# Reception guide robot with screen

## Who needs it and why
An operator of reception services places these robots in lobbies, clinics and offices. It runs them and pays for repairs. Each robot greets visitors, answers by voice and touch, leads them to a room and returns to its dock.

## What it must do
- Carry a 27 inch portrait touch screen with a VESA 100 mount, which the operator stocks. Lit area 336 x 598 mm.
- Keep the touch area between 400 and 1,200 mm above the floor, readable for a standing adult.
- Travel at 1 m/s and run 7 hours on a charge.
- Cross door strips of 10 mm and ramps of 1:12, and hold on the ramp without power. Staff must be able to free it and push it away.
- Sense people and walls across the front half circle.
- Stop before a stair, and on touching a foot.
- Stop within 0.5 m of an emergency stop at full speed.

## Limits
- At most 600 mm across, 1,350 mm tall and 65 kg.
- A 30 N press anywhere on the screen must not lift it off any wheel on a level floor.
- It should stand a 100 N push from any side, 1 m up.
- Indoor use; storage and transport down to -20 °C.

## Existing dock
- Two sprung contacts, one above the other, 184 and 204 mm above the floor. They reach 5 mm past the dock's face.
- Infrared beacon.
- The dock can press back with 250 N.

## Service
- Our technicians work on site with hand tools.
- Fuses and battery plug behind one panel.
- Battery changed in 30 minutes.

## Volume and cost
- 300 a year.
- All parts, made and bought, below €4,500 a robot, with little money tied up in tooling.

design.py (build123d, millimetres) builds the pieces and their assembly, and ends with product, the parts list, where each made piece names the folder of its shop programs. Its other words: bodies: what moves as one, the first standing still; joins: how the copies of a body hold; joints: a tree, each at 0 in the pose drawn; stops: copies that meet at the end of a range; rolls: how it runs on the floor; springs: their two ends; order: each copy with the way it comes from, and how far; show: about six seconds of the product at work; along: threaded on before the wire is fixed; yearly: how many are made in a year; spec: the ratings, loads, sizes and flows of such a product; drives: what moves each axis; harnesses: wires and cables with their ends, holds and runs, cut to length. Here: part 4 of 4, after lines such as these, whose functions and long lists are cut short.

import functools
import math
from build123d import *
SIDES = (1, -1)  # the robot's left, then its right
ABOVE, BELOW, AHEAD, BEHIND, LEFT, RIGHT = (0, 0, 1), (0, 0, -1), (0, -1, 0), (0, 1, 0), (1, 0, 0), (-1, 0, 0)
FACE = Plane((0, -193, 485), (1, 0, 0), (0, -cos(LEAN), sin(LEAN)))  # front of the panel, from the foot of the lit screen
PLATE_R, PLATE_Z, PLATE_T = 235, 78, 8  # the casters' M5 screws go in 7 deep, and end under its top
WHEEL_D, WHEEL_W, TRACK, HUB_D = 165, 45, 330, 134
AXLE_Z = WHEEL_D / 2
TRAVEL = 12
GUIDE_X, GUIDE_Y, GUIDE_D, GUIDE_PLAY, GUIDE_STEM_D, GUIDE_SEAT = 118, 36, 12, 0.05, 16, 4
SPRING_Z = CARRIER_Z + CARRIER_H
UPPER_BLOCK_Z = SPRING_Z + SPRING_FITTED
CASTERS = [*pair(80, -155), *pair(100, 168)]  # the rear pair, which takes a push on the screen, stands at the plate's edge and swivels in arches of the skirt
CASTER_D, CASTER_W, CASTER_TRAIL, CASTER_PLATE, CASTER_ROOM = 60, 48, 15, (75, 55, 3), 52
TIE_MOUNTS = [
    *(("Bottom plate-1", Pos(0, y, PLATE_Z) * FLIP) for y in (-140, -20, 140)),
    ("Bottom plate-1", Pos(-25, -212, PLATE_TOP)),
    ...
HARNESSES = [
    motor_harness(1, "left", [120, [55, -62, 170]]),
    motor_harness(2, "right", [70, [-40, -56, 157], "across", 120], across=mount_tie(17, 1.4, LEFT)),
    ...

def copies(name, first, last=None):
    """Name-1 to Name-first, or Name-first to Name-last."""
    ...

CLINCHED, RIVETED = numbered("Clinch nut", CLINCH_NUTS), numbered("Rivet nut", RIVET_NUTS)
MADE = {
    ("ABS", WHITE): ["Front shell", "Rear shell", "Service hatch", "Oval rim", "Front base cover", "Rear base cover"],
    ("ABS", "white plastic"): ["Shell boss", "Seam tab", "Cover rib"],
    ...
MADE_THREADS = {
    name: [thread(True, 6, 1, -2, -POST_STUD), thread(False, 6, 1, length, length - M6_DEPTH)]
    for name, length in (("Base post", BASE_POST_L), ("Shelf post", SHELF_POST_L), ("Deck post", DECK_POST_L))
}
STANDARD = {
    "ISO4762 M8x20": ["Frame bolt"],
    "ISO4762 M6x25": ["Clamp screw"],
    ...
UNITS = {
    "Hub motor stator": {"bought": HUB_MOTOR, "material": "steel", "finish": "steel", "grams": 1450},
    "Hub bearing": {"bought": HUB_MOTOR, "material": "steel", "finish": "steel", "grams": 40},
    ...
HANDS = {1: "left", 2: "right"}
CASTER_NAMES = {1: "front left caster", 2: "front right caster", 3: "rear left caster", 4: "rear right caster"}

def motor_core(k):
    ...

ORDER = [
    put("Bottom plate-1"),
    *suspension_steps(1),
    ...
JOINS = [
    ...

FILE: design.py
    *([f"Tie mount-{k}", carrier, "glue"] for k, (carrier, _) in enumerate(TIE_MOUNTS, 1)),
    *([name, "Bottom plate-1", "glue"] for name in ("Battery mat-1", "Bumper strip-1")),
    ["Light band-1", "Top deck-1", "glue"],  # elastic, clear silicone
    ["LED strip-1", "Upper slit liner-1", "glue"],
    ["Three-eye window-1", "Front base cover-1", "glue"],
    *([name, "Front base cover-1", "glue"] for name in ["Sensor sleeve-1", *copies("Cover rib", 6)]),  # the ribs with methacrylate, on a jig that stands for the plate
    *([name, "Rear base cover-1", "glue"] for name in copies("Sensor sleeve", 2, 3) + copies("Cover rib", 7, 10)),
    *([f"Ultrasonic sensor-{k}", f"Sensor sleeve-{k}", "snap"] for k in range(1, 4)),
    *([name, tube, "crimp"] for name, tube, _ in RIVETED),  # set with a pulling tool after the frame is coated
    *([f"{end} upright-{k}", f"{other}-{k}", "weld"] for k in HANDS for end in ("Front", "Rear") for other in ("Foot rail", "Head tie")),
    *([f"Cross tube-{n}", f"{end} upright-{k}", "weld"] for k in HANDS for n, end in enumerate(("Front", "Front", "Rear", "Rear"), 1)),
    *([name, "Front shell-1", "glue"] for name in ["Oval rim-1", "Aperture insert-1", *copies("Shell boss", 4), *copies("Seam tab", 6)]),  # methacrylate
    *([name, "Front shell-1", "glue"] for name in ["Panel tape-1", "Lamp board-1", *copies("Antenna", 2)]),  # adhesive film, which peels for a change
    *([f"Boss insert-{k}", f"Shell boss-{k}", "press"] for k in range(1, 5)),  # knurled, and melted in with a hot tip
    *([f"Rib insert-{k}", f"Cover rib-{k}", "press"] for k in HANDS),  # melted in likewise
    *([name, "Black panel-1", "glue"] for name in ("Cover glass-1", "Touch screen-1", "Panel tape-1")),
    ["Display gasket-1", "Display-1", "glue"],
    *([name, "Rear shell-1", "glue"] for name in ["Microphone bracket-1", *copies("Seam tab", 7, 12)]),
    *([name, "Microphone bracket-1", "glue"] for name in copies("Microphone boot", 4)),
    *([f"Speaker duct-{k}", f"Speaker-{k}", "glue"] for k in HANDS),
    ["Fan duct-1", "Speaker panel-1", "glue"],
    ["Face camera-1", "Aperture insert-1", "glue"],  # silicone, which peels for a change
]
SPRING_SEATS = [(side * GUIDE_X, side * y) for side in SIDES for y in (GUIDE_Y, -GUIDE_Y)]

product = {
    "name": "Reception guide robot with screen",
    "yearly": 300,
    "pieces": {
        **{
            name: {"folder": name.lower().replace(" ", "_").replace("-", "_"), "material": material, "finish": finish, **({"threads": MADE_THREADS[name]} if name in MADE_THREADS else {})}
            for (material, finish), names in MADE.items() for name in names
        },
        **{name: {"bought": size} for size, names in STANDARD.items() for name in names},
        **UNITS,
    },
    "bodies": {
        "chassis": ["Bottom plate-1"],
        **{f"{hand} carrier": [f"Wheel carrier-{k}", f"Shaft clamp-{k}", *motor_core(k), *copies("Guide bush", 4 * k - 3, 4 * k), *copies("Clamp screw", 4 * k - 3, 4 * k)] for k, hand in HANDS.items()},
        **{f"{hand} wheel": [f"Hub motor rotor-{k}", f"Tyre-{k}"] for k, hand in HANDS.items()},
        **{f"{name} {part}": [f"Caster {part}-{k}"] for k, name in CASTER_NAMES.items() for part in ("fork", "wheel")},
    },
    "joins": JOINS,
    "joints": [  # a suspension's range below 0 is its droop into a dip of the floor
        *({"name": f"{hand} suspension", "type": "slide", "on": "chassis", "moves": f"{hand} carrier", "at": [side * GUIDE_X, 0, AXLE_Z], "axis": ABOVE, "range": [-TRAVEL, TRAVEL]}
          for side, hand in zip(SIDES, HANDS.values())),
        *({"name": f"{hand} wheel", "type": "hinge", "on": f"{hand} carrier", "moves": f"{hand} wheel", "at": [side * TRACK / 2, 0, AXLE_Z], "axis": LEFT}
          for side, hand in zip(SIDES, HANDS.values())),
        *({"name": f"{name} swivel", "type": "hinge", "on": "chassis", "moves": f"{name} fork", "at": [x, y, PLATE_Z - 10], "axis": ABOVE}
          for (x, y), name in zip(CASTERS, CASTER_NAMES.values())),
        *({"name": f"{name} wheel", "type": "hinge", "on": f"{name} fork", "moves": f"{name} wheel", "at": [x, y + CASTER_TRAIL, CASTER_D / 2], "axis": LEFT}
          for (x, y), name in zip(CASTERS, CASTER_NAMES.values())),
    ],
    "stops": [
        {"joint": f"{hand} suspension", "at": end, "between": [f"Wheel carrier-{k}", f"Rubber buffer-{4 * k - back}"]}
        for k, hand in HANDS.items() for end, back in ((TRAVEL, 3), (-TRAVEL, 1))
    ],
    "springs": [
        {"copy": f"Suspension spring-{k}", "from": [f"{HANDS[(k + 1) // 2]} carrier", [x, y, SPRING_Z]], "to": ["chassis", [x, y, UPPER_BLOCK_Z]]}
        for k, (x, y) in enumerate(SPRING_SEATS, 1)
    ],
    "drives": [{"joint": f"{hand} wheel", "by": [f"Hub motor stator-{k}", f"Hub motor rotor-{k}"], "rated": 8, "peak": 15, "speed": 695, "brake": True} for k, hand in HANDS.items()],  # the driver holds them to 1 m/s, and the navigation computer to 0.7 before and on a ramp down
    "rolls": {  # it also steers, and turns on the spot, by the difference between its wheels
        "along": AHEAD,
        "wheels": [*([f"{hand} wheel", f"Tyre-{k}"] for k, hand in HANDS.items()), *([f"{name} wheel", f"Caster wheel-{k}"] for k, name in CASTER_NAMES.items())],
    },
    "harnesses": HARNESSES,
    "order": ORDER,
    "show": [
        {"light": True, "seconds": 0.5},
        {"move": {"roll": 500}, "seconds": 1.5},
        {"move": {"left suspension": TRAVEL}, "seconds": 0.5},
        {"move": {"left suspension": 0, "right suspension": TRAVEL}, "seconds": 0.5},
        {"move": {"right suspension": 0, **{f"{name} swivel": 180 for name in CASTER_NAMES.values()}}, "seconds": 0.5},
        {"move": {"roll": 0}, "seconds": 2.5},
    ],
    "spec": {
        "size": [540, 540, 1224],
        "grams": 55000,
        "volts": 24,
        "watts": 80,
        "run_hours": 7,
        "mates": [["Display-1", "VESA 100"]],
        "loads": [{"on": "Cover glass-1", "newtons": 30, "way": list(-FACE.z_dir)}],  # a visitor's finger
    },
}
